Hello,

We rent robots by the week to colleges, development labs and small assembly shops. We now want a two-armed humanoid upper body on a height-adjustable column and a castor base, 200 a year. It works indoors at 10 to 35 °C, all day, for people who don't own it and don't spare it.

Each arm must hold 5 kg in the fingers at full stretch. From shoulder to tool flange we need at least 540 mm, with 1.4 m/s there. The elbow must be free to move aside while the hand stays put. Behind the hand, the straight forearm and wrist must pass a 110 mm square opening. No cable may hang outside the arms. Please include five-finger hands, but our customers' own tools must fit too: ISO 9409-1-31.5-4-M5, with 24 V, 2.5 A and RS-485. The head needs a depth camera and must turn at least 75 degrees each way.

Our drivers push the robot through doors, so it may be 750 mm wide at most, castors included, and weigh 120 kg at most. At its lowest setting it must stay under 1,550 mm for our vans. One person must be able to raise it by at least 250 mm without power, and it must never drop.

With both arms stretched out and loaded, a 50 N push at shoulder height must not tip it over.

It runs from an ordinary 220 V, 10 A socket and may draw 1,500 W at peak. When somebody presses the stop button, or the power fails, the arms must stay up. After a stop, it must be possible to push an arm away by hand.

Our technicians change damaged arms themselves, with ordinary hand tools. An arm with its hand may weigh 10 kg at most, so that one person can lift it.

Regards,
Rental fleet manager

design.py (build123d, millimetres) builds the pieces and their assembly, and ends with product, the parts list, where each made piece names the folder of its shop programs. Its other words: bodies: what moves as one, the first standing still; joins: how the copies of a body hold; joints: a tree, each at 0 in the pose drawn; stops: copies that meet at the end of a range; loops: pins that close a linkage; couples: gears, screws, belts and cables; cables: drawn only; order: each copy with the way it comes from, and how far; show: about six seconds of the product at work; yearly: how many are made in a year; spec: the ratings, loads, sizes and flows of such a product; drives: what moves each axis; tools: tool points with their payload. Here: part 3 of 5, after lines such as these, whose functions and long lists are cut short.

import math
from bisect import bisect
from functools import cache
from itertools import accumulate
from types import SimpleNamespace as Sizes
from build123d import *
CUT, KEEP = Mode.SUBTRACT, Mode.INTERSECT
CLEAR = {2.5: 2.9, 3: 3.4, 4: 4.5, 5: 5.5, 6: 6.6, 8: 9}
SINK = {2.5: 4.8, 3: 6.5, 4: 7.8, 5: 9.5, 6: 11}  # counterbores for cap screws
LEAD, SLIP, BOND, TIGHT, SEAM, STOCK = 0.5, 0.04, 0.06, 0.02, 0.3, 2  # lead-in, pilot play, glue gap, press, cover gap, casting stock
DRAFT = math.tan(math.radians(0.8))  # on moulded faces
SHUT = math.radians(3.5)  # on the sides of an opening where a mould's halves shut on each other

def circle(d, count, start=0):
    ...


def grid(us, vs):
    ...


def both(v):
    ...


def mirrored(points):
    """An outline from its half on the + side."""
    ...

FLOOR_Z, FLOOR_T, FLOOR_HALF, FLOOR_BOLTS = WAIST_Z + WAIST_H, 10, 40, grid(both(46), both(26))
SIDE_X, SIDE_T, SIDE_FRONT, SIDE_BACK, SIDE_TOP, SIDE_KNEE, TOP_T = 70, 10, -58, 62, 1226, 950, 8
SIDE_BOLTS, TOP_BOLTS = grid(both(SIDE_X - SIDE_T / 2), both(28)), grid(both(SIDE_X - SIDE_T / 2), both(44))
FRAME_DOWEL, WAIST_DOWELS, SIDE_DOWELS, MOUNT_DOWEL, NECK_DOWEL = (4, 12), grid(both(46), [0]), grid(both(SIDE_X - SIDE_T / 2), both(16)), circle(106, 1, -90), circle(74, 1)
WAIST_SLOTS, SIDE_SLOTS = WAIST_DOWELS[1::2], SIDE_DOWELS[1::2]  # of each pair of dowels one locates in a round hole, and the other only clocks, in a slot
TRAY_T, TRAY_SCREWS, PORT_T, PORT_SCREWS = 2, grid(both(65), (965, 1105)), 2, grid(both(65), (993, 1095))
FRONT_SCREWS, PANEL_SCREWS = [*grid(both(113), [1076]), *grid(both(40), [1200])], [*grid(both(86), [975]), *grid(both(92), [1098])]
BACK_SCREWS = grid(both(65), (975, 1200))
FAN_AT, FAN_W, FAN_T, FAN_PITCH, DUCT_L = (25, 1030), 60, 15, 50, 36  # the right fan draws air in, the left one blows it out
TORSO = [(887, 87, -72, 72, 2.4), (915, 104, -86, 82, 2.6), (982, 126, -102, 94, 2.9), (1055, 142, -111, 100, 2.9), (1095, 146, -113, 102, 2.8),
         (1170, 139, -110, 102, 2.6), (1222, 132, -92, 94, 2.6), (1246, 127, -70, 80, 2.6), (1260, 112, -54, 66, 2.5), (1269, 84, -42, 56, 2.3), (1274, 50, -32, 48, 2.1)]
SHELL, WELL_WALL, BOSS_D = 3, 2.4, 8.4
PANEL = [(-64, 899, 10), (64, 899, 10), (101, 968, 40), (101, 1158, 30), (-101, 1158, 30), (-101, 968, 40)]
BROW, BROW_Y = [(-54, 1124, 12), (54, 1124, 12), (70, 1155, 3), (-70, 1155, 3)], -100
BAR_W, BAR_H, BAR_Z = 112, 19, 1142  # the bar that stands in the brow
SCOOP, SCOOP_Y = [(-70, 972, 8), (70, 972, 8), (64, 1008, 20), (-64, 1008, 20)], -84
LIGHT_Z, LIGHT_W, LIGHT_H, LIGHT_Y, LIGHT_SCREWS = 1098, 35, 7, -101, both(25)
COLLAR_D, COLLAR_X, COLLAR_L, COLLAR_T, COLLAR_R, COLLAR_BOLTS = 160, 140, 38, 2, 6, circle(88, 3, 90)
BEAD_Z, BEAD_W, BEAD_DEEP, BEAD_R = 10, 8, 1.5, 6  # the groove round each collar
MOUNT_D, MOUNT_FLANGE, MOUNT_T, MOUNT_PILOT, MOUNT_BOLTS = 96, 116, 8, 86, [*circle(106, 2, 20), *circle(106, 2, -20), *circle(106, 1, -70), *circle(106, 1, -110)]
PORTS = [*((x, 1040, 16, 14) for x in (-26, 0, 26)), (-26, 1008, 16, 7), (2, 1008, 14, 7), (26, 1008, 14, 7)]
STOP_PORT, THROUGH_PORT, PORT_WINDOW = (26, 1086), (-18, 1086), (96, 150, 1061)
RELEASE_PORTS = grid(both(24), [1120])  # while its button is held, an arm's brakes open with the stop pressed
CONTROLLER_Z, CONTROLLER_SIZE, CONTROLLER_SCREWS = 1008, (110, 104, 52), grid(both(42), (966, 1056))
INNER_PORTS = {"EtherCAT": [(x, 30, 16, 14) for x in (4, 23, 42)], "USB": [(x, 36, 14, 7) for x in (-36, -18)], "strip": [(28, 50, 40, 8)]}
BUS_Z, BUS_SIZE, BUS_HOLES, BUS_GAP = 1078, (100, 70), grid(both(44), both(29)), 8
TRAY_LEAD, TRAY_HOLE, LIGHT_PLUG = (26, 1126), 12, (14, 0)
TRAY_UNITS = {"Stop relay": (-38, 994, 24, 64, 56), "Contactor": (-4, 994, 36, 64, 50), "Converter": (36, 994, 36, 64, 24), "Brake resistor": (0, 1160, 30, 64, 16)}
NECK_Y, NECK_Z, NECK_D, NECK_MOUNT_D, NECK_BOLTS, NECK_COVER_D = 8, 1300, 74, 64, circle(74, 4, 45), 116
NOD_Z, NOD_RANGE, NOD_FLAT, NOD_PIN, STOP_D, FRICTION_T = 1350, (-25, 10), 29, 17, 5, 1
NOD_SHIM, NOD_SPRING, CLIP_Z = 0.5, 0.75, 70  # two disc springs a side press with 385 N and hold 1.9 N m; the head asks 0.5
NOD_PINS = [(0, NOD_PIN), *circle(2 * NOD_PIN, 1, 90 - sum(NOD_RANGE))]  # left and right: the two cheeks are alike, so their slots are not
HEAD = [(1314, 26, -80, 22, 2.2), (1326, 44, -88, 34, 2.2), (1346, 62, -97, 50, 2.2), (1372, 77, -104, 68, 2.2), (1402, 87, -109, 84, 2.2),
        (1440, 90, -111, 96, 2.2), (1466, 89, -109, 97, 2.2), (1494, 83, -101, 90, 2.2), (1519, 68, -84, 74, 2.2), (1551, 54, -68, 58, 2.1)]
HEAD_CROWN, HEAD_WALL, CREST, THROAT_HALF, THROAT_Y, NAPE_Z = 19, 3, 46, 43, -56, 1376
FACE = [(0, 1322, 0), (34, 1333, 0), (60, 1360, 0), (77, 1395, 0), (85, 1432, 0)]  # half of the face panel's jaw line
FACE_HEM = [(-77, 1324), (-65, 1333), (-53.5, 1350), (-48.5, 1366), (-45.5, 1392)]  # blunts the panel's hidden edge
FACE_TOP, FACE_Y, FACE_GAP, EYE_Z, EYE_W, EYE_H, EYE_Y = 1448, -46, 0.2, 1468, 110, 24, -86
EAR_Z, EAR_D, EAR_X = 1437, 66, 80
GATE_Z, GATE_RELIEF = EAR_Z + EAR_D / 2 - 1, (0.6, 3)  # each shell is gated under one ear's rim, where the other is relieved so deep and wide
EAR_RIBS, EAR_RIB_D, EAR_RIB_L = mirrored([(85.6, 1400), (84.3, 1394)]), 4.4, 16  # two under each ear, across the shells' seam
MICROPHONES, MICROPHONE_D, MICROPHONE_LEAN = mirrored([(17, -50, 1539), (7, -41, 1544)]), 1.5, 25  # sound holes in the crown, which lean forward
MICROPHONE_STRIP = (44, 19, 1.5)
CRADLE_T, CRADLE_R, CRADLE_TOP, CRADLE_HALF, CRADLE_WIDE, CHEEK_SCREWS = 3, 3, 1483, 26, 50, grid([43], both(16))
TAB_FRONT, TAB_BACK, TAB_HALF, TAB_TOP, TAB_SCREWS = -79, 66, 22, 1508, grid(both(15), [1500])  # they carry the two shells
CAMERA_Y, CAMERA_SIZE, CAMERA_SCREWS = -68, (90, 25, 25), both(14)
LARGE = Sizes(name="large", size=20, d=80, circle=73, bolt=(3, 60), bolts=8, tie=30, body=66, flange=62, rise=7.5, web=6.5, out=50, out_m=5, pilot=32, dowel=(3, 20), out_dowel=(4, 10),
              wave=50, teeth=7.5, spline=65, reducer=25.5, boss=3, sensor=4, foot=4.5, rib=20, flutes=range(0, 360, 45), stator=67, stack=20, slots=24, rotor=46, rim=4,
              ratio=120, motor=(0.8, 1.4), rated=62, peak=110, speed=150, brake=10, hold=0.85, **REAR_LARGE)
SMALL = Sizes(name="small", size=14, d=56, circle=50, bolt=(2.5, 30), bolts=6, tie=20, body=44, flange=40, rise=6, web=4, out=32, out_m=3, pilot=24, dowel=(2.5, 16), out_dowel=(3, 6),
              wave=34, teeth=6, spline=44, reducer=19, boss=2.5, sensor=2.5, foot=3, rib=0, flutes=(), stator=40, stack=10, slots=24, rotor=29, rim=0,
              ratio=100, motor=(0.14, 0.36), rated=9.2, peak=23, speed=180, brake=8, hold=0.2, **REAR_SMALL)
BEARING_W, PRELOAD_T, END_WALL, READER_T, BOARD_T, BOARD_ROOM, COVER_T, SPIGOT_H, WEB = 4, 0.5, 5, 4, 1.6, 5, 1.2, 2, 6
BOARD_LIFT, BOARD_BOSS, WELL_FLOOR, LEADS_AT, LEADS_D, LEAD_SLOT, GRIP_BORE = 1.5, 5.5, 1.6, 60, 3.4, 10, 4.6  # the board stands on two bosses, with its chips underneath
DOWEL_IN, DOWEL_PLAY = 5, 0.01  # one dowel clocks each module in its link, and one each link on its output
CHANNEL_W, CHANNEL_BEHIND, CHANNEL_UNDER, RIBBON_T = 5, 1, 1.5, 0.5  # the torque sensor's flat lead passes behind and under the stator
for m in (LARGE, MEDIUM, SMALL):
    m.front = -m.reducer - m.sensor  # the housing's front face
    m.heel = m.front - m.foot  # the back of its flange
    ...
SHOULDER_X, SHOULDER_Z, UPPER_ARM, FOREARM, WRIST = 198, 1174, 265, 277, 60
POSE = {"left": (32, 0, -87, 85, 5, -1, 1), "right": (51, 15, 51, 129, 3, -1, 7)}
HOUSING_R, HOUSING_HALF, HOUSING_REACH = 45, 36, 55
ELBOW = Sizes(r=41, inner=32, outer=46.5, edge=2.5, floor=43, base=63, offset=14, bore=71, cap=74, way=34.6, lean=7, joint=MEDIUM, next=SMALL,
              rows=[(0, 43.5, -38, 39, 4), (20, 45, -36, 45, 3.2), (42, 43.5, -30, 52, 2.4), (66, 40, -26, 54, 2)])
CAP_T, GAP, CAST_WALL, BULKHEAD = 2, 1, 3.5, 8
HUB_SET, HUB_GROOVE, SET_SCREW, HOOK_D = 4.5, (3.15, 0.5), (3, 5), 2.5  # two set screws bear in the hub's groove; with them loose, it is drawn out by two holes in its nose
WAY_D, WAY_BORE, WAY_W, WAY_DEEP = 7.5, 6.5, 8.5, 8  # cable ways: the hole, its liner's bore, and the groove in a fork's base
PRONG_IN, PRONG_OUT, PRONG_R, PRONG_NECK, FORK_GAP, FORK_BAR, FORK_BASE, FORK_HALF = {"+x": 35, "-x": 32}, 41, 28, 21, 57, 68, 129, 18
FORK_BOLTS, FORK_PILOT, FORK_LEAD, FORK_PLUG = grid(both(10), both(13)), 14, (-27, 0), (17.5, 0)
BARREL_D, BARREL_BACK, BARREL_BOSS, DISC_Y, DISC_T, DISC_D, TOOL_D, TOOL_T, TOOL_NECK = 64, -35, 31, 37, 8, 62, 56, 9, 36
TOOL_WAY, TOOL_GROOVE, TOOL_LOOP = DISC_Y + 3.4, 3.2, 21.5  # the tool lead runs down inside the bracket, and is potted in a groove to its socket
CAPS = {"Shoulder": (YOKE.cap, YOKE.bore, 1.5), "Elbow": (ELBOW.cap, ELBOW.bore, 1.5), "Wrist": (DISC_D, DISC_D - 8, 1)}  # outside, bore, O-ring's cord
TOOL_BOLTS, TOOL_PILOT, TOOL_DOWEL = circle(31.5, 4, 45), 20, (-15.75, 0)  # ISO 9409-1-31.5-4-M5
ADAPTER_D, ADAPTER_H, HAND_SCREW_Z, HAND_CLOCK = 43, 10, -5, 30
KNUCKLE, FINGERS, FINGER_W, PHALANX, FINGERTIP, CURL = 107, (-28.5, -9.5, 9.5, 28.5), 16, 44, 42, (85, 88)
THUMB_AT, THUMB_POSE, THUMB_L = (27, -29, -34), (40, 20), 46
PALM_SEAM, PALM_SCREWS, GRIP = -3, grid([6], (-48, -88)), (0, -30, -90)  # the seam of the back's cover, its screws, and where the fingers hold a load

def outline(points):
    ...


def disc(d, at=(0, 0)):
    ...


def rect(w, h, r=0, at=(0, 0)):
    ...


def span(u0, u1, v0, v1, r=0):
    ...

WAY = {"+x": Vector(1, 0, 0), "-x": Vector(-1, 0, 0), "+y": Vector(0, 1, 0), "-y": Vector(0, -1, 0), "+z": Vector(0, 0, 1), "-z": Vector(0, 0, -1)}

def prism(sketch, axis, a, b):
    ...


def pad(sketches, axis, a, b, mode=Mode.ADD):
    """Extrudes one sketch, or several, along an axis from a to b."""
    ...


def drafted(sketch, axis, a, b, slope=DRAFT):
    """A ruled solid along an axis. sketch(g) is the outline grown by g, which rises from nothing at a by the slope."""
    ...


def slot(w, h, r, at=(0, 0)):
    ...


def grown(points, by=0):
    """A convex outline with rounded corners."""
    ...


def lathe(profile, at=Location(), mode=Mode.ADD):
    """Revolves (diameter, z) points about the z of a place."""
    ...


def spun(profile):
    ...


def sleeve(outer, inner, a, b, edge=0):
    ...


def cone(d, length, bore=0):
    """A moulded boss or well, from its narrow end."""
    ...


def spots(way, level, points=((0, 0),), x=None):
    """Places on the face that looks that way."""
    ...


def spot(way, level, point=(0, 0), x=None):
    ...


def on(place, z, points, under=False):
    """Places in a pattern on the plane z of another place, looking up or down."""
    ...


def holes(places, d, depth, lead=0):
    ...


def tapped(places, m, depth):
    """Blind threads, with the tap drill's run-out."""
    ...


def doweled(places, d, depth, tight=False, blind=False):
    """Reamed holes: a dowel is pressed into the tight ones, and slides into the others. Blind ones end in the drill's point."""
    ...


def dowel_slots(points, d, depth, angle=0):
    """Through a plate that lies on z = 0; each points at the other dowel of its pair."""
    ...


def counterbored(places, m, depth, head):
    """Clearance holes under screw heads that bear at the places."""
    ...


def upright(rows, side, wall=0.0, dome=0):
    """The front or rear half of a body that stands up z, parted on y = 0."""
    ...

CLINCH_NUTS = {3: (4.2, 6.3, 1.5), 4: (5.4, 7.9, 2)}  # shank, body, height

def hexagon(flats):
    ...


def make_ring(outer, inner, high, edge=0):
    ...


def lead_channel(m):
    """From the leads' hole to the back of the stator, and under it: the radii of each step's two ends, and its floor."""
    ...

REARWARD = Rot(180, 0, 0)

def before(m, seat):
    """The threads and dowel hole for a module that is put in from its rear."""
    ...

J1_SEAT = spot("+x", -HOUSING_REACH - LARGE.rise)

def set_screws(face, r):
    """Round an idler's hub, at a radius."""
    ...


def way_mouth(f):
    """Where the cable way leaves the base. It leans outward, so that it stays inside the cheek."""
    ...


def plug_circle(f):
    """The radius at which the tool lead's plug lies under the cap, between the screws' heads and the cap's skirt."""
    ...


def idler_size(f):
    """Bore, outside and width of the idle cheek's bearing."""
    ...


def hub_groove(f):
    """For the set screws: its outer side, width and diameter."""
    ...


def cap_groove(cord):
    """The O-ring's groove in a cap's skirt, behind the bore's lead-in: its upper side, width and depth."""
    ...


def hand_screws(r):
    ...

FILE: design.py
def make_frame_top():
    with BuildPart() as p:
        pad(span(-SIDE_X, SIDE_X, -50, 56, 6), "z", 0, TOP_T)
        holes(spots("+z", TOP_T, TOP_BOLTS), CLEAR[5], TOP_T)
        holes([spot("+z", TOP_T, (0, NECK_Y))], NECK_MOUNT_D - 2, TOP_T)
        holes(spots("+z", TOP_T, [(x, y + NECK_Y) for x, y in NECK_BOLTS]), 4, TOP_T)
        doweled(spots("+z", TOP_T, SIDE_DOWELS[::2]), FRAME_DOWEL[0], TOP_T)
        dowel_slots(SIDE_SLOTS, FRAME_DOWEL[0], TOP_T, 90)
        doweled(spots("+z", TOP_T, [(x, y + NECK_Y) for x, y in NECK_DOWEL]), FRAME_DOWEL[0], TOP_T, tight=True)
    return p.part


def shoulder_mount_profile():
    """z = 0 is the reducer's face."""
    m, reducer_x = LARGE, SHOULDER_X - HOUSING_REACH - LARGE.rise
    foot, collar, front = SIDE_X - reducer_x, COLLAR_X - COLLAR_T - reducer_x, m.rise - GAP
    return [(m.d + 1, foot - 3), (MOUNT_PILOT - SLIP, foot - 3, -LEAD), (MOUNT_PILOT - SLIP, foot), (MOUNT_FLANGE, foot, -LEAD), (MOUNT_FLANGE, foot + MOUNT_T, -LEAD), (MOUNT_D, foot + MOUNT_T),
            (MOUNT_D, collar, -LEAD), (m.d - 1, collar), (m.d - 1, front, -0.3), (m.flange + 2, front), (m.flange + 2, 0), (m.d, 0), (m.d, -20), (m.d + 1, -21)]


def mount_dowel():
    return spots("-z", SIDE_X - SHOULDER_X - J1_SEAT.position.X, MOUNT_DOWEL)


def make_shoulder_mount():
    m, reducer_x = LARGE, SHOULDER_X - HOUSING_REACH - LARGE.rise
    with BuildPart() as p:
        lathe(shoulder_mount_profile())
        before(m, Location())
        holes(spots("-z", SIDE_X - reducer_x, MOUNT_BOLTS), CLEAR[5], MOUNT_T)
        doweled(mount_dowel(), FRAME_DOWEL[0], MOUNT_T)
        tapped(spots("+z", COLLAR_X - COLLAR_T - reducer_x, COLLAR_BOLTS), 3, 7)
    return p.part


def collar_skirt(inset):
    """From the face's corner to the rim, as (diameter, z, radius), so far under the outside."""
    slope = math.atan2(BEAD_DEEP, BEAD_W / 2)
    d, shift = COLLAR_D - 2 * inset, inset * math.tan(slope / 2)
    return [(d, inset - COLLAR_T, COLLAR_R - inset), (d, BEAD_Z - BEAD_W / 2 - shift, BEAD_R - inset),
            (d - 2 * BEAD_DEEP - 2 * shift * math.tan(slope), BEAD_Z, BEAD_R - COLLAR_T + inset), (d, BEAD_Z + BEAD_W / 2 + shift, BEAD_R - inset), (d, COLLAR_L - COLLAR_T)]


def make_collar():
    """z = 0 is the inside of its face, and the skirt rises from there."""
    with BuildPart() as p:
        lathe([(LARGE.d, 0), (LARGE.d, -COLLAR_T), *collar_skirt(0), *collar_skirt(COLLAR_T)[::-1]])
        holes(spots("+z", 0, COLLAR_BOLTS), CLEAR[3], COLLAR_T)
    return p.part


def unit_screws(name):
    x, z, w, h, _ = TRAY_UNITS[name]
    return [(x, z + v) for v in both(h / 2 + 5)]


def tray_cuts():
    """Outline, plain holes and holes for press-in nuts and standoffs, in (x, z)."""
    edge = [(94, 956, 6), (120, 1066, 10), (120, 1086, 10), (98, 1110, 6), (54, 1110, 4), (54, 1212, 6)]
    plain = [(at, CLEAR[4]) for at in TRAY_SCREWS + FRONT_SCREWS + PANEL_SCREWS] + [(TRAY_LEAD, TRAY_HOLE)]
    pressed = [at for name in TRAY_UNITS for at in unit_screws(name)] + [(x, z + BUS_Z) for x, z in BUS_HOLES]
    return mirrored([(60, 946, 6), *edge]), plain + [(at, 4.2) for at in pressed]


def port_cuts():
    round_holes = [(at, CLEAR[4]) for at in PORT_SCREWS + BACK_SCREWS[::2]] + [(at, CLEAR[3]) for at in CONTROLLER_SCREWS] + [(at, 12) for at in (STOP_PORT, *RELEASE_PORTS)] + [(THROUGH_PORT, 30)]
    return [(-72, 956, 4), (72, 956, 4), (72, 1140, 4), (-72, 1140, 4)], round_holes


def make_tray():
    edge, round_holes = tray_cuts()
    with BuildPart() as p:
        pad(outline(edge), "z", 0, TRAY_T)
        pad([disc(d, at) for at, d in round_holes], "z", 0, TRAY_T, CUT)
    return p.part


def make_port_plate():
    edge, round_holes = port_cuts()
    with BuildPart() as p:
        pad(outline(edge), "z", 0, PORT_T)
        pad([disc(d, at) for at, d in round_holes] + [rect(w + 1, h + 1, 0.5, (x, z)) for x, z, w, h in PORTS], "z", 0, PORT_T, CUT)
    return p.part


def make_controller():
    """Drawn in place behind the port plate."""
    w, h, deep = CONTROLLER_SIZE
    with BuildPart() as p:
        pad(rect(w, h, 3, (0, CONTROLLER_Z)), "y", SIDE_BACK - deep, SIDE_BACK)
        pad([rect(w, 4, 0, (0, CONTROLLER_Z + z)) for z in range(-40, 41, 10)], "y", SIDE_BACK - deep, SIDE_BACK - deep + 8, CUT)
        pad([rect(a, b, 0, (x, z)) for x, z, a, b in PORTS], "y", SIDE_BACK - 14, SIDE_BACK, CUT)
        pad([rect(a, b, 0, (x, y)) for some in INNER_PORTS.values() for x, y, a, b in some], "z", CONTROLLER_Z + h / 2 - 6, CONTROLLER_Z + h / 2, CUT)
        holes(spots("+y", SIDE_BACK, CONTROLLER_SCREWS), 3, 8)
    return p.part


def make_tray_unit(name):
    w, h, deep = TRAY_UNITS[name][2:]
    with BuildPart() as p:
        pad(rect(w, h, 1.5), "z", 0, deep)
        pad(rect(min(w, 20), h + 18, 2), "z", 0, 2)
        pad([rect(w, 8, 0, (0, y)) for y in both(h / 2 - 4)], "z", deep - 8, deep, CUT)  # terminals
        holes(spots("+z", 2, grid([0], both(h / 2 + 5))), CLEAR[3], 2)
    return p.part


def make_stop_socket():
    with BuildPart() as p:
        lathe([(0, -14), (12, -14), (12, 0), (17, 0), (17, 3, -LEAD), (14, 3), (14, 10), (10, 10), (10, 2), (0, 2)])
    return p.part


def make_release_button():
    with BuildPart() as p:
        lathe([(0, -14), (12, -14), (12, 0), (15, 0), (15, 2, -LEAD), (10, 2), (10, 4, 1), (0, 4)])
    return p.part


def make_nut(m, flats, high):
    with BuildPart() as p:
        pad(hexagon(flats), "z", 0, high)
        holes([spot("+z", high)], m, high)
    return p.part


def make_bus_board():
    with BuildPart() as p:
        pad(rect(*BUS_SIZE, 3), "z", 0, BOARD_T)
        holes(spots("+z", BOARD_T, BUS_HOLES), 3.2, BOARD_T)
    return p.part


LIGHT_BOARD = (60, 18)


def make_light_board():
    with BuildPart() as p:
        pad(rect(*LIGHT_BOARD, 2), "z", 0, BOARD_T)
        holes(spots("+z", BOARD_T, grid(LIGHT_SCREWS, [0])), 3.2, BOARD_T)
    return p.part


FAN_HOLES = grid(both(FAN_PITCH / 2), both(FAN_PITCH / 2))


def make_fan():
    with BuildPart() as p:
        pad(rect(FAN_W, FAN_W, 4), "z", 0, FAN_T)
        lathe(sleeve(FAN_W - 3, 26, 0, FAN_T), mode=CUT)
        pad([Rot(0, 0, 72 * k) * span(10, FAN_W / 2 - 1, -3, 3) for k in range(5)], "z", 3, FAN_T - 3)
        holes(spots("+z", FAN_T, FAN_HOLES), CLEAR[4], FAN_T)
    return p.part


def make_duct():
    with BuildPart() as p:
        pad(rect(FAN_W, FAN_W, 4), "z", 0, 3)
        lathe([(0, 3), (FAN_W, 3), (FAN_W - 4, DUCT_L), (0, DUCT_L)])
        lathe([(0, 0), (FAN_W - 3.5, 0), (FAN_W - 3.5, 3), (FAN_W - 7.5, DUCT_L), (0, DUCT_L)], mode=CUT)
        holes(spots("+z", 3, FAN_HOLES), CLEAR[4], 3)
    return p.part


# ---- Torso shells, drawn in place; side is -1 for the front and 1 for the back
@cache
def torso(side, wall=0):
    return upright(TORSO, side, wall)


def under_rim(z, side):
    """All below a shell's lower rim, which is drafted from the parting."""
    return prism(outline([(-side, z + 1.6), (side * 140, z + 1.6 - 141 * DRAFT), (side * 140, z - 60), (-side, z - 60)]), "x", -200, 200)


def arch(d, legs):
    """Half of a round opening, which runs on through the parting on leaning tangents."""
    x, y, foot = d / 2 * math.cos(SHUT), d / 2 * math.sin(SHUT), d / 2 / math.cos(SHUT) + legs * math.tan(SHUT)
    sides = Wire.make_polygon([(-x, y), (-foot, -legs), (foot, -legs), (x, y)], close=False)
    return Face(Wire([Edge.make_three_point_arc((x, y), (0, d / 2), (-x, y)), *sides.edges()]))


def torso_openings(side):
    """For both collars, the neck and the waist."""
    neck = Pos(0, NECK_Y) * (disc(NECK_COVER_D + 1) if side < 0 else arch(NECK_COVER_D + 1, 2 * NECK_Y))
    collar = Pos(0, SHOULDER_Z) * Rot(0, 0, -90 * side) * arch(COLLAR_D + 1, NECK_Y)
    return [*(prism(collar, "x", s * 90, s * 170) for s in both(1)), prism(neck, "z", 1245, 1300), under_rim(FLOOR_Z, side)]


def bosses(points, d, bore, y, skin):
    """Cored posts from the plane y forward into a shell's wall."""
    add([at * cone(d, 60, bore) & skin for at in spots("-y", y, points)])


def wells(points, y, wall=0):
    """Screw wells that open to the rear; y is where the heads bear."""
    return [at * cone(SINK[4] + 2 * wall, 70) for at in spots("+y", y - wall, points)]


def panel_window(by=0):
    return drafted(grown(PANEL, by - 0.6), "y", -45, -135)


def make_front_shell():
    with BuildPart() as p:
        add(torso(-1).cut(torso(-1, SHELL)))
        bosses(FRONT_SCREWS, BOSS_D, 3.5, SIDE_FRONT - TRAY_T, torso(-1, SHELL / 2))
        add([*torso_openings(-1), panel_window(), panel_gate_relief()], mode=CUT)
    return p.part


def panel_gate_relief():
    """Room in the window's top edge for the stub of the chest panel's gate."""
    deep, wide = GATE_RELIEF
    return drafted(slot(2 * wide, 2 * deep, deep / 2, (0, max(z for _, z, _ in PANEL))), "y", -100, -120)


def chest_pockets(wall=0):
    """The brow round its bar, and the scoop."""
    brow, scoop = (drafted(grown(edge, wall), "y", floor + wall, -135) for edge, floor in ((BROW, BROW_Y), (SCOOP, SCOOP_Y)))
    return [brow.cut(drafted(slot(BAR_W - 2 * wall, BAR_H - 2 * wall, BAR_H / 2 - wall - 0.1, (0, BAR_Z)), "y", BROW_Y + wall + 1, -140, -DRAFT)), scoop]


def make_chest_panel():
    with BuildPart() as p:
        add(torso(-1) & panel_window(-SEAM))
        add(chest_pockets(), mode=CUT)
        add(torso(-1, SHELL).cut(*chest_pockets(SHELL)), mode=CUT)
        bosses(PANEL_SCREWS, BOSS_D, 3.5, SIDE_FRONT - TRAY_T, torso(-1, SHELL / 2))
        bosses(grid(LIGHT_SCREWS, [LIGHT_Z]), 6, 2.3, LIGHT_Y, torso(-1, SHELL / 2))
        pad(rect(LIGHT_W, LIGHT_H, 3.4, (0, LIGHT_Z)), "y", -130, -90, CUT)
    return p.part


def make_light_guide():
    with BuildPart() as p:
        pad(rect(LIGHT_W - 0.4, LIGHT_H - 0.4, 3.2), "z", 0, 10)
    return p.part


def back_recesses(wall=0):
    """The tunnel to the ports, and four screw wells."""
    (w, h, z), plate = PORT_WINDOW, SIDE_BACK + PORT_T
    tunnel = drafted(slot(w + 2 * wall, h + 2 * wall, 8 + wall, (0, z)), "y", plate + SEAM - (0 if wall else 1), 135)
    return [tunnel, *wells(BACK_SCREWS[::2], plate + WELL_WALL, wall), *wells(BACK_SCREWS[1::2], SIDE_BACK + WELL_WALL, wall)]


def side_vents(s):
    return [drafted(slot(46, 3.6, 1.7, (FAN_AT[0] + 3, FAN_AT[1] + v)), "x", s * 112, s * 150) for v in range(-24, 25, 8)]


def make_back_shell():
    with BuildPart() as p:
        add(torso(1).cut(torso(1, SHELL)))
        add([r & torso(1, SHELL / 2) for r in back_recesses(WELL_WALL)])
        add([*back_recesses(), *torso_openings(1), *side_vents(1), *side_vents(-1)], mode=CUT)
        pad([disc(CLEAR[4], at) for at in BACK_SCREWS], "y", SIDE_BACK - 1, SIDE_BACK + 6, CUT)
        pad(rect(400, 500, 0, (0, 1080)), "y", -2, SEAM, CUT)
    return p.part


# ---- Neck and head
NECK_SEAT = Pos(0, NECK_Y, NECK_Z - SMALL.rise)
NECK_FOOT = SIDE_TOP + TOP_T - NECK_Z + SMALL.rise
NECK_COVER_SCREW = spot("+y", NECK_MOUNT_D / 2, (0, -8))


def neck_mount_profile():
    """z = 0 is the reducer's face."""
    m, foot, top = SMALL, NECK_FOOT, SMALL.rise - 0.5
    return [(m.d + 1, foot - 3), (NECK_MOUNT_D - 2 - SLIP, foot - 3, -LEAD), (NECK_MOUNT_D - 2 - SLIP, foot), (84, foot, -LEAD), (84, foot + 6, -LEAD), (NECK_MOUNT_D, foot + 6), (NECK_MOUNT_D, top, -LEAD),
            (m.flange + 2, top), (m.flange + 2, 0), (m.d, 0), (m.d, -14), (m.d + 1, -15)]


def make_neck_mount():
    m = SMALL
    with BuildPart() as p:
        lathe(neck_mount_profile())
        before(m, Location())
        holes(spots("-z", NECK_FOOT, NECK_BOLTS), CLEAR[4], 6)
        doweled(spots("-z", NECK_FOOT, NECK_DOWEL), FRAME_DOWEL[0], 6)
        holes([NECK_COVER_SCREW], 3, 5)
    return p.part


def neck_cover_profile():
    bore = NECK_MOUNT_D + 0.4
    return [(bore, 0), (NECK_D + 8, 0, 1.5), (NECK_D + 20, -12, 40), (NECK_COVER_D, -23, 4), (NECK_COVER_D, -44), (NECK_COVER_D - 5, -44), (NECK_COVER_D - 5, -24.5), (NECK_D + 12, -14), (bore, -14)]


def make_neck_cover():
    with BuildPart() as p:
        lathe(neck_cover_profile())
        counterbored([NECK_COVER_SCREW * Pos(0, 0, 4.5)], 3, 6, 20)
    return p.part


def neck_post_profile():
    """z = 0 lies on the yaw module's flange."""
    return [(SMALL.spigot, 0, -LEAD), (NECK_MOUNT_D + 2, 0), (NECK_MOUNT_D + 2, -5), (NECK_D, -5, -LEAD), (NECK_D, 26, -1), (64, 26), (64, NOD_Z - NECK_Z + 24, -1), (40, NOD_Z - NECK_Z + 24, -1.5), (40, 5), (SMALL.spigot, 5)]


def make_neck_post():
    pivot = NOD_Z - NECK_Z
    with BuildPart() as p:
        lathe(neck_post_profile())
        holes(spots("+z", 5, SMALL.output), CLEAR[SMALL.out_m], 5)
        doweled(spots("+z", 5, SMALL.out_clock), SMALL.out_dowel[0], 5)
        for way, s, (y, z) in zip(("+x", "-x"), (1, -1), NOD_PINS):
            pad(span(-40, 40, 26, 90), "x", s * NOD_FLAT, s * 40, CUT)
            holes([spot(way, s * NOD_FLAT, (0, pivot))], 6, 12)
            holes([spot(way, s * NOD_FLAT, (y, pivot + z))], STOP_D - TIGHT, 12)
    return p.part


def make_friction_washer():
    return make_ring(26, 8.2, FRICTION_T)


def nod_slot():
    """The arc that the stop pin runs in, about the pivot: its two ends' middles and the point between."""
    return [(-NOD_PIN * math.sin(a), NOD_PIN * math.cos(a)) for a in map(math.radians, (NOD_RANGE[0], sum(NOD_RANGE) / 2, NOD_RANGE[1]))]


def cradle_leg():
    """One leg in (y, z) about the pivot, up to its bend."""
    top, half = CRADLE_TOP - NOD_Z - 2 * CRADLE_T - CRADLE_R, CRADLE_HALF
    return [(half, top), (half, 10, 20), (14, -16, 12), (-14, -16, 12), (-half, 10, 20), (-half, top)]


CAMERA_HOLES = grid(CAMERA_SCREWS, [CAMERA_Y - NECK_Y])
SPEAKER_HOLES, CLIP_SCREW = grid([0], both(19)), (10, CLIP_Z)
VOICE_SIZE, VOICE_LOOP = (44, 48), 22  # the voice module's lead loops round to its rear face
TAB_HOLES = [(x, z - NOD_Z) for x, z in TAB_SCREWS]


def make_head_cheek():
    """Two of these swing on the neck's pivot, which is the origin; the slot is the stop."""
    x, t, r, top = NOD_FLAT + FRICTION_T, CRADLE_T, CRADLE_R, CRADLE_TOP - NOD_Z - CRADLE_T
    with BuildPart() as p:
        pad(outline([(x, top - t - r), (x + t, top - t - r), (x + t, top - t, r), (CRADLE_WIDE, top - t), (CRADLE_WIDE, top), (x, top, r + t)]), "y", -CRADLE_HALF, CRADLE_HALF)
        pad(outline(cradle_leg()), "x", x, x + t)
        holes([spot("+x", x + t)], 8, t)
        with BuildSketch(Plane.YZ.offset(x)):
            SlotArc(Edge.make_three_point_arc(*nod_slot()), STOP_D + 0.3)
        extrude(amount=t, mode=CUT)
        holes(spots("+z", top, CHEEK_SCREWS), CLEAR[4], t)
        holes([spot("+x", x + t, CLIP_SCREW)], 3, t)
    return p.part


def head_plate_holes():
    return [(at, CLEAR[3]) for at in CAMERA_HOLES + SPEAKER_HOLES] + [(at, CLEAR[4]) for at in mirrored(CHEEK_SCREWS)]


def make_head_plate():
    """Joins the cheeks, and carries camera, voice module and both shells."""
    t, r, top = CRADLE_T, CRADLE_R, CRADLE_TOP - NOD_Z
    front, back, tip = TAB_FRONT - NECK_Y, TAB_BACK - NECK_Y, TAB_TOP - NOD_Z
    with BuildPart() as p:
        pad(rect(2 * CRADLE_WIDE, 2 * CRADLE_HALF), "z", top - t, top)
        pad(outline([(front, tip), (front, top - t, r + t), (back, top - t, r + t), (back, tip), (back - t, tip), (back - t, top, r), (front + t, top, r), (front + t, tip)]), "x", -TAB_HALF, TAB_HALF)
        pad([disc(d, at) for at, d in head_plate_holes()], "z", top - t, top, CUT)
        holes(spots("-y", front, TAB_HOLES), CLEAR[4], t)
        holes(spots("+y", back, TAB_HOLES), CLINCH_NUTS[4][0], t)
    return p.part


def make_camera():
    w, deep, high = CAMERA_SIZE
    with BuildPart() as p:
        pad(rect(w, high, 12, (0, -high / 2)), "y", -deep / 2, deep / 2)
        holes(spots("-y", -deep / 2, grid((-28, 0, 28), [-high / 2])), 10, 1)
        holes(spots("+z", 0, grid(CAMERA_SCREWS, [0])), 3, 6)
    return p.part


def make_voice_module():
    with BuildPart() as p:
        pad(rect(*VOICE_SIZE, 5), "z", -18, 0)
        holes([spot("-z", -18)], 34, 2)
        holes(spots("+z", 0, SPEAKER_HOLES), 3, 6)
    return p.part


@cache
def head(side, wall=0):
    return upright(HEAD, side, wall, HEAD_CROWN)


def face_window(inset=0):
    """The face panel's place: its jaw line and brow, drafted."""
    def edge(g):
        half, (_, chin, _) = FACE[-1][0], FACE[0]
        high = (FACE_TOP - chin) / 2
        to = lambda x, z: Vector(x * (1 + (g - inset) / half), z + (g - inset) * ((z - chin) / high - 1))
        jaw = [to(x, z) for x, z, _ in mirrored(FACE[:0:-1])]
        jaw.insert(len(FACE) - 1, to(0, chin))
        return Face(Wire([Edge.make_spline(jaw), Edge.make_three_point_arc(jaw[-1], to(0, FACE_TOP), jaw[0])]))
    return drafted(edge, "y", FACE_Y - inset, -135)


def throat():
    """The opening for the neck, which widens and rises toward the rear."""
    sides = [(THROAT_HALF + THROAT_Y * math.tan(SHUT), THROAT_Y, THROAT_HALF - 5), (THROAT_HALF, 0), (THROAT_HALF + 3, 140)]
    plan = prism(outline(mirrored(sides)), "z", 1280, 1400)
    return plan & prism(outline([(-70, 1280), (140, 1280), (140, NAPE_Z + 2), (-70, NAPE_Z - 2)]), "x", -60, 60)


def ear_holes():
    return [prism(disc(EAR_D - 4, (0, EAR_Z)), "x", s * 70, s * 130) for s in both(1)]


def gate_relief(side):
    """Room in a shell's rim for the stub of the other shell's gate."""
    deep, wide = GATE_RELIEF
    return prism(span(-side, side * deep, GATE_Z - wide, GATE_Z + wide / 2), "x", side * 70, side * 130)


def ear_ribs(side):
    """They taper from the parting, and run out in the shell."""
    rib = spun([(0, 0), (EAR_RIB_D, 0), (0, EAR_RIB_L)])
    return [(at * rib).cut(head(side, HEAD_WALL / 2)) for at in spots("+y" if side > 0 else "-y", 0, EAR_RIBS)]


def crest_lines(side):
    return [prism(outline([(x - 1.2, 1570), (x - 0.3, EYE_Z + 30), (x + 0.3, EYE_Z + 30), (x + 1.2, 1570)]), "y", side * 130, 0).cut(head(side, 0.6)) for x in both(CREST)]


def eye_funnel(wall=0):
    """The eye slot's recess, which opens downward and to the sides."""
    def rim(y, wider, lower, higher):
        sketch = span(*both((EYE_W + wider) / 2 + wall), EYE_Z - EYE_H / 2 - lower - wall, EYE_Z + EYE_H / 2 + higher + wall, EYE_H / 2 + wall - 0.1)
        return (Pos(0, y, 0) * (Plane.XZ.location * sketch)).outer_wire()
    return Solid.make_loft([rim(EYE_Y + 1.4 * wall, 1, 0.5, 0.5), rim(-120, 60 + 1.4 * wall, 10, 1.5)], ruled=True)


def microphone_holes():
    """Their places, 2 above the crown."""
    return [Pos(*at) * Rot(MICROPHONE_LEAN, 0, 0) * Pos(0, 0, 2) for at in MICROPHONES]


def make_microphone_strip():
    """It is stuck under the crown on a foam gasket, with a microphone behind each hole."""
    wide, deep, thick = MICROPHONE_STRIP
    middle = sum(y for _, y, _ in MICROPHONES) / len(MICROPHONES) + 1.5
    with BuildPart() as p:
        pad(rect(wide, deep, 3, (0, middle)), "z", HEAD[-2][0], HEAD[-1][0])
        add(head(-1, HEAD_WALL), mode=KEEP)
        add(head(-1, HEAD_WALL + thick), mode=CUT)
    return p.part


def make_head_front(drilled=True):
    with BuildPart() as p:
        add(head(-1).cut(head(-1, HEAD_WALL)))
        add(ear_ribs(-1))
        add(eye_funnel(WELL_WALL) & head(-1, HEAD_WALL / 2))
        bosses(TAB_SCREWS, BOSS_D, 3.5, TAB_FRONT, head(-1, HEAD_WALL / 2))
        add([face_window(), eye_funnel(), throat(), under_rim(HEAD[0][0], -1), *ear_holes(), gate_relief(-1), *crest_lines(-1)], mode=CUT)
        pad(rect(EYE_W, EYE_H, EYE_H / 2 - 0.1, (0, EYE_Z)), "y", EYE_Y + 2, EYE_Y - 1, CUT)
        pad(rect(EYE_W - 10, EYE_H - 6, 8.9, (0, EYE_Z)), "y", EYE_Y + 5, EYE_Y, CUT)
        if drilled:
            holes(microphone_holes(), MICROPHONE_D, 3 * HEAD_WALL)
    return p.part


def head_vents():
    """For the voice module."""
    return [drafted(slot(50, 2.6, 1.2, (0, z)), "y", 70, 120) for z in range(1404, 1433, 7)]


def make_head_back():
    with BuildPart() as p:
        add(head(1).cut(head(1, HEAD_WALL)))
        add(ear_ribs(1))
        add([w & head(1, HEAD_WALL / 2) for w in wells(TAB_SCREWS, TAB_BACK + WELL_WALL, WELL_WALL)])
        add([throat(), *wells(TAB_SCREWS, TAB_BACK + WELL_WALL), *head_vents(), *ear_holes(), gate_relief(1), *crest_lines(1)], mode=CUT)
        pad([disc(CLEAR[4], at) for at in TAB_SCREWS], "y", TAB_BACK - 1, TAB_BACK + 4, CUT)
    return p.part


def make_face_panel():
    with BuildPart() as p:
        add(face_window(FACE_GAP) & head(-1))
        add(head(-1, HEAD_WALL), mode=CUT)
        pad(outline([*FACE_HEM, (0, FACE_HEM[-1][1]), (0, FACE_HEM[0][1])]), "x", -100, 100, CUT)
    return p.part


def make_eye_window():
    with BuildPart() as p:
        pad(rect(EYE_W - 0.4, EYE_H - 0.4, EYE_H / 2 - 0.3), "z", 0, 2)
    return p.part

def ear_profile():
    return [(0, 14), (EAR_D - 27, 14, 17), (EAR_D - 9.4, 10.5, 1.2), (EAR_D - 9, 2), (EAR_D - 4.4, 2), (EAR_D - 4.1, 10.5), (EAR_D, 10.5), (EAR_D - 0.2, 12.5, 1.5), (EAR_D - 26, 17, 20), (0, 17)]


def make_ear():
    with BuildPart() as p:
        lathe(ear_profile())
    return p.part


# ---- Putting it together. Each call places copies on a body and gives their step in the order of assembly.
# All threads into metal on the arms, the neck and the casters take medium threadlocker, which the joins leave out
PLACES, BODIES, SCREWS = {}, {"base": []}, {}
JOINS, JOINTS, COUPLES, LOOPS, DRIVES, STOPS, TOOLS, CABLES = [], [], [], [], [], [], [], []
WORLD = Location()
STANDARDS = {"Cap screw": "ISO4762", "Button screw": "ISO7380", "Sunk screw": "ISO10642", "Set screw": "ISO4026"}


def point(place, *at):
    return [round(v, 4) for v in (place * Pos(*at)).position]


def heading(place, way="+z"):
    return [round(v, 6) for v in (place * Pos(WAY[way] if isinstance(way, str) else way)).position - place.position]


def copy(piece, body_name, place):
    PLACES.setdefault(piece, []).append(place)
    BODIES.setdefault(body_name, []).append(f"{piece}-{len(PLACES[piece])}")
    return BODIES[body_name][-1]


def last(piece):
    return f"{piece}-{len(PLACES[piece])}"


def step(names, place, way="+z", travel=60):
    return {"put": names, "from": heading(place, way), "travel": travel}


def put(piece, body_name, place, way="+z", travel=60, join=None):
    name = copy(piece, body_name, place)
    if join:
        JOINS.append([name, last(join[0]), join[1]])
    return step([name], place, way, travel)


def group(name, steps, place, way="+z", travel=100):
    return [{"group": name, "steps": steps}, step(["@" + name], place, way, travel)]


def screws(kind, m, length, body_name, places, travel=50):
    piece = f"{kind} M{m}x{length}" if kind in STANDARDS else f"{kind} {m}x{length}"
    SCREWS[piece] = {"bought": f"{STANDARDS[kind]} M{m}x{length}" if kind in STANDARDS else f"TAPPING {m}x{length}"}
    return step([copy(piece, body_name, p) for p in places], places[0], travel=travel + length)


def dowels(size, body_name, places, into):
    """Pins that are pressed into a piece; each stands on its place."""
    piece = "Dowel {:g}x{}".format(*size)
    SCREWS[piece] = {"bought": "ISO2338 {:g}x{}".format(*size)}
    return [put(piece, body_name, place, travel=size[1] + 5, join=(into, "press")) for place in places]


def hinge(name, parent, child, place, way, limits=None, pose=0, **more):
    JOINTS.append({"name": name, "type": "hinge", "on": parent, "moves": child, "at": point(place, 0, 0, 0), "axis": heading(place, way),
                   **({"range": [v - pose for v in limits]} if limits else {}), **more})


def cable(d, *legs, finish="black rubber"):
    """Each leg is a body, a frame on it, and points in that frame."""
    stops = [(body_name, Vector(point(place, *p))) for body_name, place, points in legs for p in points]
    ways = [(b[1] - a[1]).normalized() for a, b in zip(stops, stops[1:])]
    CABLES.append({"d": d, "finish": finish, "through": [[body_name, [round(v, 2) for v in at], [round(v, 3) for v in (a + b).normalized()]]
                                                         for (body_name, at), a, b in zip(stops, ways[:1] + ways, ways + ways[-1:])]})


def strand(d, colour, stops):
    """A cable round corners, each a body and a point, with bends of three diameters' radius."""
    ways = [(b - a).normalized() for (_, a), (_, b) in zip(stops, stops[1:])]
    through = [(*stops[0], ways[0])]
    for (body_name, at), a, b in zip(stops[1:], ways, ways[1:]):
        back = 3 * d * math.tan(math.radians(a.get_angle(b)) / 2)
        through += [(body_name, at - a * back, a), (body_name, at + b * back, b)] if back > 0.3 else [(body_name, at, (a + b).normalized())]
    CABLES.append({"d": d, "finish": colour + " rubber", "through": [[body_name, [round(v, 2) for v in at], [round(v, 3) for v in way]] for body_name, at, way in [*through, (*stops[-1], ways[-1])]]})


def leg(body_name, place, points):
    return [(body_name, Vector(point(place, *p))) for p in points]


def module_leads(m, fixed, seat):
    """The motor's leads are soldered on the board's top, away from the encoder rings; brake, torque sensor and encoders are plugged in."""
    (x, y), level = m.leads[0], m.top - 1
    for start, at in zip(m.coil_ends, m.phases):
        strand(m.wire, "red", leg(fixed, seat, [(*start, m.back + END_WALL + 0.5), *[(*at, m.back + 1)] * (start != at), (*at, m.top)]))
    for s in both(1):
        strand(0.7, "blue", leg(fixed, seat, [(x - 0.6, y + 0.7 + 0.4 * s, m.back - m.brake + 1), (x - 0.6, y + 0.7 + 0.4 * s, level), (m.brake_plug[0], 0.4 * s - m.brake_plug[1], level)]))
    behind, floor = circle(m.stator + CHANNEL_BEHIND, 1, LEADS_AT)[0], lead_channel(m)[1][2] + CHANNEL_UNDER / 2
    shelf, past_coils = m.ledge - CHANNEL_BEHIND / 2, lambda more: circle(m.coils + more, 1, LEADS_AT)[0]
    below = [(*behind, shelf), (*past_coils(1.2), shelf), (*past_coils(-1.6), floor)] if m.rib else [(*behind, floor)]
    strand(RIBBON_T, "grey", leg(fixed, seat, [(*behind, m.front), *below, (x, y - 0.3, floor), (x, y - 0.3, level), (m.sensors[0] - 1, -m.sensors[1], level)]))
    strand(0.7, "grey", leg(fixed, seat, [(x + 0.9, y - 0.3, m.reader + 2), (x + 0.9, y - 0.3, level), (m.sensors[0] + 1, -m.sensors[1], level)]))


def bearing(kind, place, shaft_body, seat_body, seat=None):
    """Its outer ring is pressed into the seat, if one is named."""
    rings = [copy(f"Bearing {kind} inner", shaft_body, place), copy(f"Bearing {kind} outer", seat_body, place)]
    if seat:
        JOINS.append([rings[1], last(seat), "press"])
    return step(rings, place, "+z", 40)


def cap(joint, body_name, place, link):
    """A cap with its O-ring, which is squeezed in the link's bore."""
    top, wide, _ = cap_groove(CAPS[joint][2])
    steps = [put(f"{joint} cap", body_name, place), put(f"{joint} O-ring", body_name, place * Pos(0, 0, top - wide / 2), "-z", 10, (f"{joint} cap", "press"))]
    JOINS.append([last(f"{joint} O-ring"), last(link), "press"])
    return group(last(f"{joint} cap") + " with ring", steps, place, travel=20)


def idler(joint, f, link_body, fork_body, face):
    """Hub and bearing are one cartridge, which slides into link and cheek together, and comes out again whole."""
    kind = "RAU{}05".format(round(idler_size(f)[0]))
    steps = [put(f"{joint} idler hub", link_body, face), bearing(kind, face * Pos(0, 0, 2 * GAP), link_body, fork_body)]
    JOINS.append([last(f"Bearing {kind} inner"), last(f"{joint} idler hub"), "glue"])
    return [*group(last(f"{joint} idler hub") + " with bearing", steps, face, travel=40), *(screws("Set screw", *SET_SCREW, link_body, [at], 10) for at in set_screws(face, hub_groove(f)[2] / 2 + SET_SCREW[1]))]


def fork_plug(f):
    return spot("+x", f.inner + WEB, (plug_circle(f), 0), x="-z")


def lined(piece, liner, f, body_name, place):
    """A fork with the liner in its cable way, and the tool lead's plug under its cap."""
    steps = [put(piece, body_name, place), put(liner, body_name, place * way_mouth(f) * Pos(0, 0, -WAY_DEEP) * REARWARD, "-z", 40, (piece, "glue")),
             put("Lead plug", body_name, place * fork_plug(f), travel=20, join=(piece, "glue"))]
    return group(last(piece) + " with liner", steps, place, travel=60)


def module(m, joint, fixed, seat, moving, output, sense=1):
    """The steps that build one joint module, with its rotor's hinge, its gearing and its drive."""
    n, r, rotor, kind = m.name, m.rear, joint + " rotor", "6704" if m.rear == "large" else "6702"
    up, down = lambda z, at=seat: at * Pos(0, 0, z), lambda z, at=seat: at * Pos(0, 0, z) * Rot(180, 0, 0)
    steps = [put(f"Motor housing {n}", fixed, seat), bearing(kind, up(m.back + END_WALL - BEARING_W), rotor, fixed, f"Motor housing {n}"),
             put(f"Stator {n}", fixed, seat, join=(f"Motor housing {n}", "glue"))]
    steps += group(rotor, [put(f"Rotor shaft {n}", rotor, seat), put(f"Magnet ring {n}", rotor, seat, "-z", join=(f"Rotor shaft {n}", "glue"))], seat)
    JOINS.append([last(f"Bearing {kind} inner"), last(f"Rotor shaft {n}"), "press"])
    case = [copy(f"{part} {n}", fixed, seat) for part in ("Torque sensor", "Bearing ring", "Flexspline", "Input seal")]
    # The output's dowel is pressed into the bare circular spline, on an anvil, before the reducer is closed: no force goes through bearing or cup
    spline, _ = group(joint + " spline", [put(f"Circular spline {n}", moving, output),
                                          *dowels(m.out_dowel, moving, on(output, m.rise - m.out_dowel[1] / 2, m.out_clock), f"Circular spline {n}")], seat)
    steps += [spline, step([*case, "@" + spline["group"], copy(f"Wave generator {n}", rotor, seat)], seat),
              screws("Cap screw", m.bolt[0], m.tie, fixed, on(seat, m.tie_head, m.ties)), bearing(kind, up(-2), rotor, moving), put(f"Preload spring {r}", moving, up(2, output))]
    steps += group(joint + " output", [put(f"Output flange {n}", moving, output), put(f"Centre tube {n}", moving, up(m.reader + 0.5, output), "-z", join=(f"Output flange {n}", "glue")),
                                       put(f"Bore liner {n}", moving, up(m.rise + SPIGOT_H, output), travel=90, join=(f"Centre tube {n}", "glue"))], seat)
    board = [put(f"Drive board {r}", fixed, down(m.board))]
    if joint[-1] in "12345":
        board = group(joint + " board", [*board, put(f"Lead grip {r}", fixed, down(m.board), "-z", 10, (f"Drive board {r}", "press"))], seat, "-z", 60)
    steps += [step([copy(f"Brake {n}", fixed, down(m.back)), copy(f"Brake disc {n}", rotor, down(m.back))], seat, "-z"),
              screws("Cap screw", m.brake_screw, m.brake, fixed, on(seat, m.back + 4 - m.brake, m.brake_screws, True)),
              step([copy(f"Encoder reader {r}", fixed, down(m.back - m.brake)), copy(f"Motor encoder ring {r}", rotor, down(m.back - m.brake - 0.5)),
                    copy(f"Output encoder ring {r}", moving, down(m.back - m.brake - 2.2, output))], seat, "-z"),
              *board, put(f"Rear cover {r}", fixed, down(m.top)),
              screws("Cap screw", 2.5, 12, fixed, on(seat, m.top - WELL_FLOOR, m.kit_screws, True))]
    shaft = last(f"Rotor shaft {n}")
    JOINS.extend([last(part), last(f"Output flange {n}"), "glue"] for part in (f"Bearing {kind} outer", f"Circular spline {n}"))
    JOINS.extend([[last(f"Bearing {kind} inner"), shaft, "press"], [last(f"Wave generator {n}"), shaft, "glue"], [last(f"Brake disc {n}"), shaft, "glue"],
                  [last(f"Motor encoder ring {r}"), shaft, "glue"], [last(f"Output encoder ring {r}"), last(f"Centre tube {n}"), "glue"]])
    module_leads(m, fixed, seat)
    hinge(rotor, fixed, rotor, up(m.front), "+z" if sense > 0 else "-z")
    COUPLES.append({"follows": rotor, "drive": joint, "ratio": m.ratio + 1, "between": [last(f"Wave generator {n}"), last(f"Flexspline {n}" if joint[-2:] in ("J3", "J5") else f"Circular spline {n}")], "unit": True})
    DRIVES.append({"joint": joint, "by": [last(f"Stator {n}"), last(f"Magnet ring {n}")], "rated": m.rated, "peak": m.peak, "speed": 90 if joint == "head yaw" else m.speed, "brake": True})
    return steps


def fit_module(m, joint, fixed, seat, moving, output, link, side, sense=1):
    """A module goes onto its link's dowel from its "front" or its "rear", and is bolted from that side."""
    rear = side == "rear"
    pin = m.dowel if rear else (m.dowel[0], m.dowel[1] + m.rib)
    return [*dowels(pin, fixed, on(seat, DOWEL_IN if rear else m.seat - DOWEL_IN, m.clock, rear), link),
            *group(joint + " module", module(m, joint, fixed, seat, moving, output, sense), seat, "-z" if rear else "+z", 130),
            screws("Cap screw", *m.bolt, fixed, on(seat, m.seat * rear, m.mounting, rear), 80)]


def output_screws(m, body_name, output, web, length, travel=50):
    return screws("Cap screw", m.out_m, length, body_name, on(output, m.rise + web, m.output), travel)


def arm_frames(side):
    q, s = POSE[side], 1 if side == "left" else -1
    flip = Rot(0, 0, 90 - 90 * s)
    f0 = Pos(s * SHOULDER_X, 0, SHOULDER_Z) * flip
    f1 = f0 * Rot(-s * q[0], 0, 0)
    f2 = f1 * Rot(0, -q[1], 0)
    f3 = f2 * flip * Rot(0, 0, q[2])
    f4 = f3 * Pos(0, 0, -UPPER_ARM) * Rot(-q[3], 0, 0)
    f5 = f4 * Pos(0, ELBOW.offset, 0) * Rot(0, 0, q[4] - 90 * s)
    f6 = f5 * Pos(0, 0, -FOREARM) * Rot(q[5], 0, 0)
    return f0, f1, f2, f3, f4, f5, f6, f6 * Rot(0, q[6], 0)


def hand(side, flange):
    s, tool, palm = 1 if side == "left" else -1, side + " tool", f"Palm {side}"
    adapter = [put("Hand adapter", tool, flange), put("Tool dowel", tool, flange * Pos(*TOOL_DOWEL, -5), join=("Hand adapter", "press")),
               put("Tool plug", tool, flange, join=("Hand adapter", "glue"))]
    steps = [*group(side + " adapter", adapter, flange, "-z", 30), screws("Cap screw", 5, 12, tool, [flange * p for p in spots("-z", -4.5, TOOL_BOLTS)])]
    sides, flange = [flange * p for p in hand_screws(24)], flange * Rot(0, 0, s * HAND_CLOCK)
    parts = [copy(palm, tool, flange)]
    for finger, x in zip(("index", "middle", "ring", "little"), FINGERS[::-s]):
        name, knuckle = f"{side} {finger}", flange * Pos(x, 0, -KNUCKLE) * Rot(-CURL[0], 0, 0)
        joint = knuckle * Pos(0, 0, -PHALANX) * Rot(-CURL[1], 0, 0)
        parts += [copy(f"Phalanx {side}", name, knuckle), copy(f"Fingertip {side}", name + " tip", joint)]
        hinge(name, tool, name, knuckle, "-x", (0, CURL[0]), CURL[0])
        hinge(name + " tip", name, name + " tip", joint, "-x", (CURL[1] - CURL[0], CURL[1]), CURL[1])
        COUPLES.append({"follows": name + " tip", "drive": name, "ratio": 1, "between": parts[:-3:-1], "unit": True})
        DRIVES.append({"joint": name, "by": [last(palm), parts[-2]], "rated": 0.8, "peak": 1.2, "speed": 120, "brake": True})
    root = flange * Pos(s * THUMB_AT[0], *THUMB_AT[1:]) * Rot(0, 0, s * THUMB_POSE[0])
    thumb = root * Pos(0, -20, 0) * Rot(-THUMB_POSE[1], 0, 0)
    parts += [copy(f"Thumb base {side}", side + " thumb base", root), copy(f"Thumb {side}", side + " thumb", thumb)]
    hinge(side + " thumb swing", tool, side + " thumb base", root, "+z" if s > 0 else "-z", (-15, 75), THUMB_POSE[0])
    hinge(side + " thumb", side + " thumb base", side + " thumb", thumb, "-x", (THUMB_POSE[1], 70), THUMB_POSE[1])
    DRIVES.extend({"joint": f"{side} {name}", "by": pair, "rated": 0.8, "peak": 1.2, "speed": 90, "brake": True} for name, pair in (("thumb swing", [parts[0], parts[-2]]), ("thumb", parts[-2:])))
    TOOLS.append({"on": last("Tool bracket"), "at": point(flange, *GRIP), "payload_kg": 5})
    return [*steps, step(parts, flange, "-z", 30), *(screws("Sunk screw", 3, 8, tool, [p]) for p in sides)]


FOREARM_PLUG, BRACKET_PLUG = spot("+z", FORK_BASE - FOREARM + 6, FORK_PLUG, x="+y"), spot("+y", DISC_Y + 3, (TOOL_LOOP, 0), x="-z")
